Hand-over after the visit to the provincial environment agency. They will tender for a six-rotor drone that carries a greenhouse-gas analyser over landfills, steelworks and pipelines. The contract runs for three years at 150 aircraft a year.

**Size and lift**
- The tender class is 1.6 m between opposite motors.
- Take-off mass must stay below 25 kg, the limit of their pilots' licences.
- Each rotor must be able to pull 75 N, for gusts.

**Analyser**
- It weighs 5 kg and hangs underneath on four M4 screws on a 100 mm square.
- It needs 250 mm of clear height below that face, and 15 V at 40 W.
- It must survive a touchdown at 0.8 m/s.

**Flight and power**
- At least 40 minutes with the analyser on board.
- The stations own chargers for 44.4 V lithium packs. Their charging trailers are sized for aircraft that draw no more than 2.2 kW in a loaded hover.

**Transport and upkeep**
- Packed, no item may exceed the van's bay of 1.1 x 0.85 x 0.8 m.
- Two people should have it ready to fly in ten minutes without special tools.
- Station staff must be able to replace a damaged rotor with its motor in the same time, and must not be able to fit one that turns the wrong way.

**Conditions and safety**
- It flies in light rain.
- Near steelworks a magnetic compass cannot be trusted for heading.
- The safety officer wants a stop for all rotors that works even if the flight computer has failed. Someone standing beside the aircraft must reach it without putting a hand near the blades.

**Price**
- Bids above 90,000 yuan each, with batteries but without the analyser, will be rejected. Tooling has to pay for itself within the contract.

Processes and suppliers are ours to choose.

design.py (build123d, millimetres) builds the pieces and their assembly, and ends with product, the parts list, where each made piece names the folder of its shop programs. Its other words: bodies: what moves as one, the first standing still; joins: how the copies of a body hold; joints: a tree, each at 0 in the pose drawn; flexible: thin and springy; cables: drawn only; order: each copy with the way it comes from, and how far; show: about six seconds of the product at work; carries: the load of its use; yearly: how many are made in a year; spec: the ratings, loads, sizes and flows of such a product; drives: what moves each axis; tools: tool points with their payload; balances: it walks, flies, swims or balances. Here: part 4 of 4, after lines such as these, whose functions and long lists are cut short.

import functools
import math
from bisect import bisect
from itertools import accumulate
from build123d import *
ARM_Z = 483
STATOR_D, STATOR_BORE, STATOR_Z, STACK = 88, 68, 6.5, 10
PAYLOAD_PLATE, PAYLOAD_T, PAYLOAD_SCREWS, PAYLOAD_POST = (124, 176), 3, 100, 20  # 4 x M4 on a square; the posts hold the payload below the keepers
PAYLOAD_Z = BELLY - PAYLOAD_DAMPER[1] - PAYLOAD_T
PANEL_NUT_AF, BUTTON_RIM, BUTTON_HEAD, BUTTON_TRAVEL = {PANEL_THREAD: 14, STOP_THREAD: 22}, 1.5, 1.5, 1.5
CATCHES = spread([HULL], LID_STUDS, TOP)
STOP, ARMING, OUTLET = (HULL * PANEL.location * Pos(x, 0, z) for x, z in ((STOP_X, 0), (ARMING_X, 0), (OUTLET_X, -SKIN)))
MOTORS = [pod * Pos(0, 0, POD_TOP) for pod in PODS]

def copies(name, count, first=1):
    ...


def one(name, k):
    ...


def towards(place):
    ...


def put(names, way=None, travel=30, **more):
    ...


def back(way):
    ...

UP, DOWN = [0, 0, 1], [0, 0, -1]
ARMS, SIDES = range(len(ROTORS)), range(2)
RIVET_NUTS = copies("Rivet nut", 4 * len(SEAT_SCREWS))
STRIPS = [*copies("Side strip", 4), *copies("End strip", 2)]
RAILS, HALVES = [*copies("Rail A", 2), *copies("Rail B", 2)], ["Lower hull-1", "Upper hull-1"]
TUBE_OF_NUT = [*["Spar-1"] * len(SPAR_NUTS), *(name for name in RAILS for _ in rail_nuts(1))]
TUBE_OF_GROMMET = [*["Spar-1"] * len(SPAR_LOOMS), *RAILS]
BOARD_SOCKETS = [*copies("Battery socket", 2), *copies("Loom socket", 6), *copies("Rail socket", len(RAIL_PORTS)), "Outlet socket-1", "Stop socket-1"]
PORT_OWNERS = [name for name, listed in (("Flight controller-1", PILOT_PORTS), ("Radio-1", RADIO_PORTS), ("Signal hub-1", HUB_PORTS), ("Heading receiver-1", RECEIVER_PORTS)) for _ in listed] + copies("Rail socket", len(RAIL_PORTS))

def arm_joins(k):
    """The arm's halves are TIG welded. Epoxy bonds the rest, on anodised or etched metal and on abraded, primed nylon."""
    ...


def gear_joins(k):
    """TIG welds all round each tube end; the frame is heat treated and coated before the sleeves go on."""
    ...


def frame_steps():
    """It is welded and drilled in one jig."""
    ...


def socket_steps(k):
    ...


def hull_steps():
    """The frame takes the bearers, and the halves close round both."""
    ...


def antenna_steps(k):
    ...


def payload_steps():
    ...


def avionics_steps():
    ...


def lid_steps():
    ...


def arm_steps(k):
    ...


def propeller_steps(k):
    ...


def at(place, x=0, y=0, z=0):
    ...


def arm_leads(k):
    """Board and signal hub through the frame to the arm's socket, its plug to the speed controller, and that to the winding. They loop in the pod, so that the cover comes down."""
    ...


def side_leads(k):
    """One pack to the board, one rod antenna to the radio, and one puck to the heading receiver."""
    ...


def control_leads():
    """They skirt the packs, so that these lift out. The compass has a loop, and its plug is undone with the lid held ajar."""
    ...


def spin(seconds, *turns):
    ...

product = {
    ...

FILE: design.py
    "joins": [
        *([name, other, "weld"] for k, name in enumerate(RAILS) for other in ("Spar-1", one("Knee", k))),  # TIG, all round
        *([one("Frame nut", k), tube, "crimp"] for k, tube in enumerate(TUBE_OF_NUT)),
        *([one("Grommet", k), tube, "snap"] for k, tube in enumerate(TUBE_OF_GROMMET)),
        [*HALVES, "glue"],
        *([name, half, "glue"] for name in STRIPS for half in HALVES),
        *([name, "Lower hull-1", "glue"] for name in copies("Bearer", 2)),
        *([name, HALVES[k // 4], "crimp"] for k, name in enumerate(RIVET_NUTS)),
        *([name, "Upper hull-1", "crimp"] for name in copies("Lid catch", len(CATCHES))),
        *([one("Lid stud", k), one(name, k), "snap"] for name in ("Lid catch", "Stud retainer") for k in range(len(CATCHES))),
        *([name, "Battery tray-1", "glue"] for name in copies("Battery pad", 4)),
        *([one("Battery strap", k), other, "tie"] for k in SIDES for other in (one("Battery pack", k), "Battery tray-1")),  # drawn tight through its buckle and closed by hook and loop
        *([one("Patch antenna", k), one("Puck", k), "glue"] for k in SIDES),
        *([name, "Power board-1", "solder"] for name in BOARD_SOCKETS),
        *([one(f"{name} plug", k), one(f"{name} socket", k), "press"] for name, count in (("Battery", 2), ("Loom", 6), ("Outlet", 1), ("Stop", 1)) for k in range(count)),  # held by their sprung contacts, and pulled by hand
        *([one("Signal plug", k), owner, "press"] for k, owner in enumerate(PORT_OWNERS)),  # latched
        *([name, "Fin-1", "press"] for name in copies("Fin insert", 2)),  # melted in
        ["Fin doubler-1", "Lid-1", "glue"],
        ["Fin-1", "Lid-1", "glue"],  # bedded in a sealant that a wire cuts
        ["Compass-1", "Fin-1", "glue"],
        ["Fin cap-1", "Fin-1", "glue"],
        ["Lid gasket-1", "Upper hull-1", "glue"],
        *(join for k in SIDES for join in gear_joins(k)),
        *(join for k in ARMS for join in arm_joins(k)),
    ],
    "joints": [
        *({"name": f"R{k + 1}", "type": "hinge", "on": "frame", "moves": f"rotor {k + 1}", "at": list(at(MOTORS[k], z=STATOR_Z)), "axis": UP} for k in ARMS),
        *({"name": name, "type": "slide", "on": "frame", "moves": f"{name} button", "at": list(at(place, z=BUTTON_HEAD)), "axis": back(towards(place)), "range": [0, BUTTON_TRAVEL]} for name, place in (("arming", ARMING), ("stop", STOP))),
    ],
    # 0.095 N m/A: 17 A for good and 28 A at the peak; 3600 rpm
    "drives": [{"joint": f"R{k + 1}", "by": [one("Stator", k), one("Magnet ring", k)], "rated": 1.6, "peak": 2.7, "speed": 21600} for k in ARMS],
    "tools": [{"on": "Payload plate-1", "at": [0, 0, ARM_Z + PAYLOAD_Z - PAYLOAD_POST], "payload_kg": 5}],
    "balances": True,  # it flies
    "carries": [{"on": ["Payload plate-1"], "newtons": 50}],
    # Rails
    #   5 V A, 3 A: a fused step-down converter on the power board, behind a surge limiter of its own, to the flight controller, which feeds hub, receiver and compass
    #   5 V B, 3 A: a second one, to the radio with its fan, and to the flight controller as its reserve
    #   15 V, 3 A: a third one, fused on both sides, by XT30 to the payload socket
    # Each motor: a 60 A speed controller in its pod and three phase leads; 26 A at the peak by a 40 A fuse of its own, XT60, a 14 AWG pair and the arm's D-sub.
    #   Its command is an opto-isolated pulse from the hub's output for that socket, so arms of one hand are interchangeable, and the key pins keep the other hand out.
    #   It has no encoder and no brake: the controller senses and brakes by the winding.
    # Sensors: inertial units and barometer in the flight controller; compass in the fin, by the lid's plug; two pucks by coax to the heading receiver;
    #   pack voltage and current from the power board along the 5 V A lead.
    # Stop: six MOSFETs on the power board switch the return of all the motors. The latching stop button under the tail, or from afar the radio's stop output,
    #   shorts their gates, whatever the flight controller does. The button stays pressed while packs, lid or propellers are handled. The arming button is an input of the flight controller.
    "cables": [*(cable for k in ARMS for cable in arm_leads(k)), *(cable for k in SIDES for cable in side_leads(k)), *control_leads()],
    "order": [
        *frame_steps(),
        *(step for k in ARMS for step in socket_steps(k)),
        *hull_steps(),
        *payload_steps(),
        *(step for k in SIDES for step in antenna_steps(k)),
        *avionics_steps(),
        *(step for k in ARMS for step in arm_steps(k)),
        *(step for k in ARMS for step in propeller_steps(k)),
        put(copies("Battery pack", 2), UP, 200),
        put(copies("Battery strap", 2), in_place="tied"),  # they go in open, threaded through the tray, and are only closed now
        put([*copies("Battery plug", 2), "Lid plug-1"], UP, 50),
        put("Lid gasket-1", UP),
        *lid_steps(),
    ],
    "show": [
        {"move": {"arming": BUTTON_TRAVEL}, "seconds": 0.2},
        {"move": {"arming": 0}, "seconds": 0.2},
        spin(1.2, 1, 1, 1, 1, 1, 1),
        spin(1.6, 4, 4, 4, 4, 4, 4),
        spin(1.4, 8, 7, 6, 6, 7, 8),
        spin(1.4, 12, 9, 10, 8, 11, 10),
        {"move": {"stop": BUTTON_TRAVEL}, "seconds": 0.2},
    ],
    "spec": {
        "grams": 17500,
        "volts": 44.4,
        "watts": 2200,
        "mates": [["Payload plate-1", f"holes {PAYLOAD_SCREWS}"]],
        "loads": [{"on": one("Motor base", k), "newtons": 75, "way": UP, "at": list(at(MOTORS[k]))} for k in (0, 1)],
    },
}
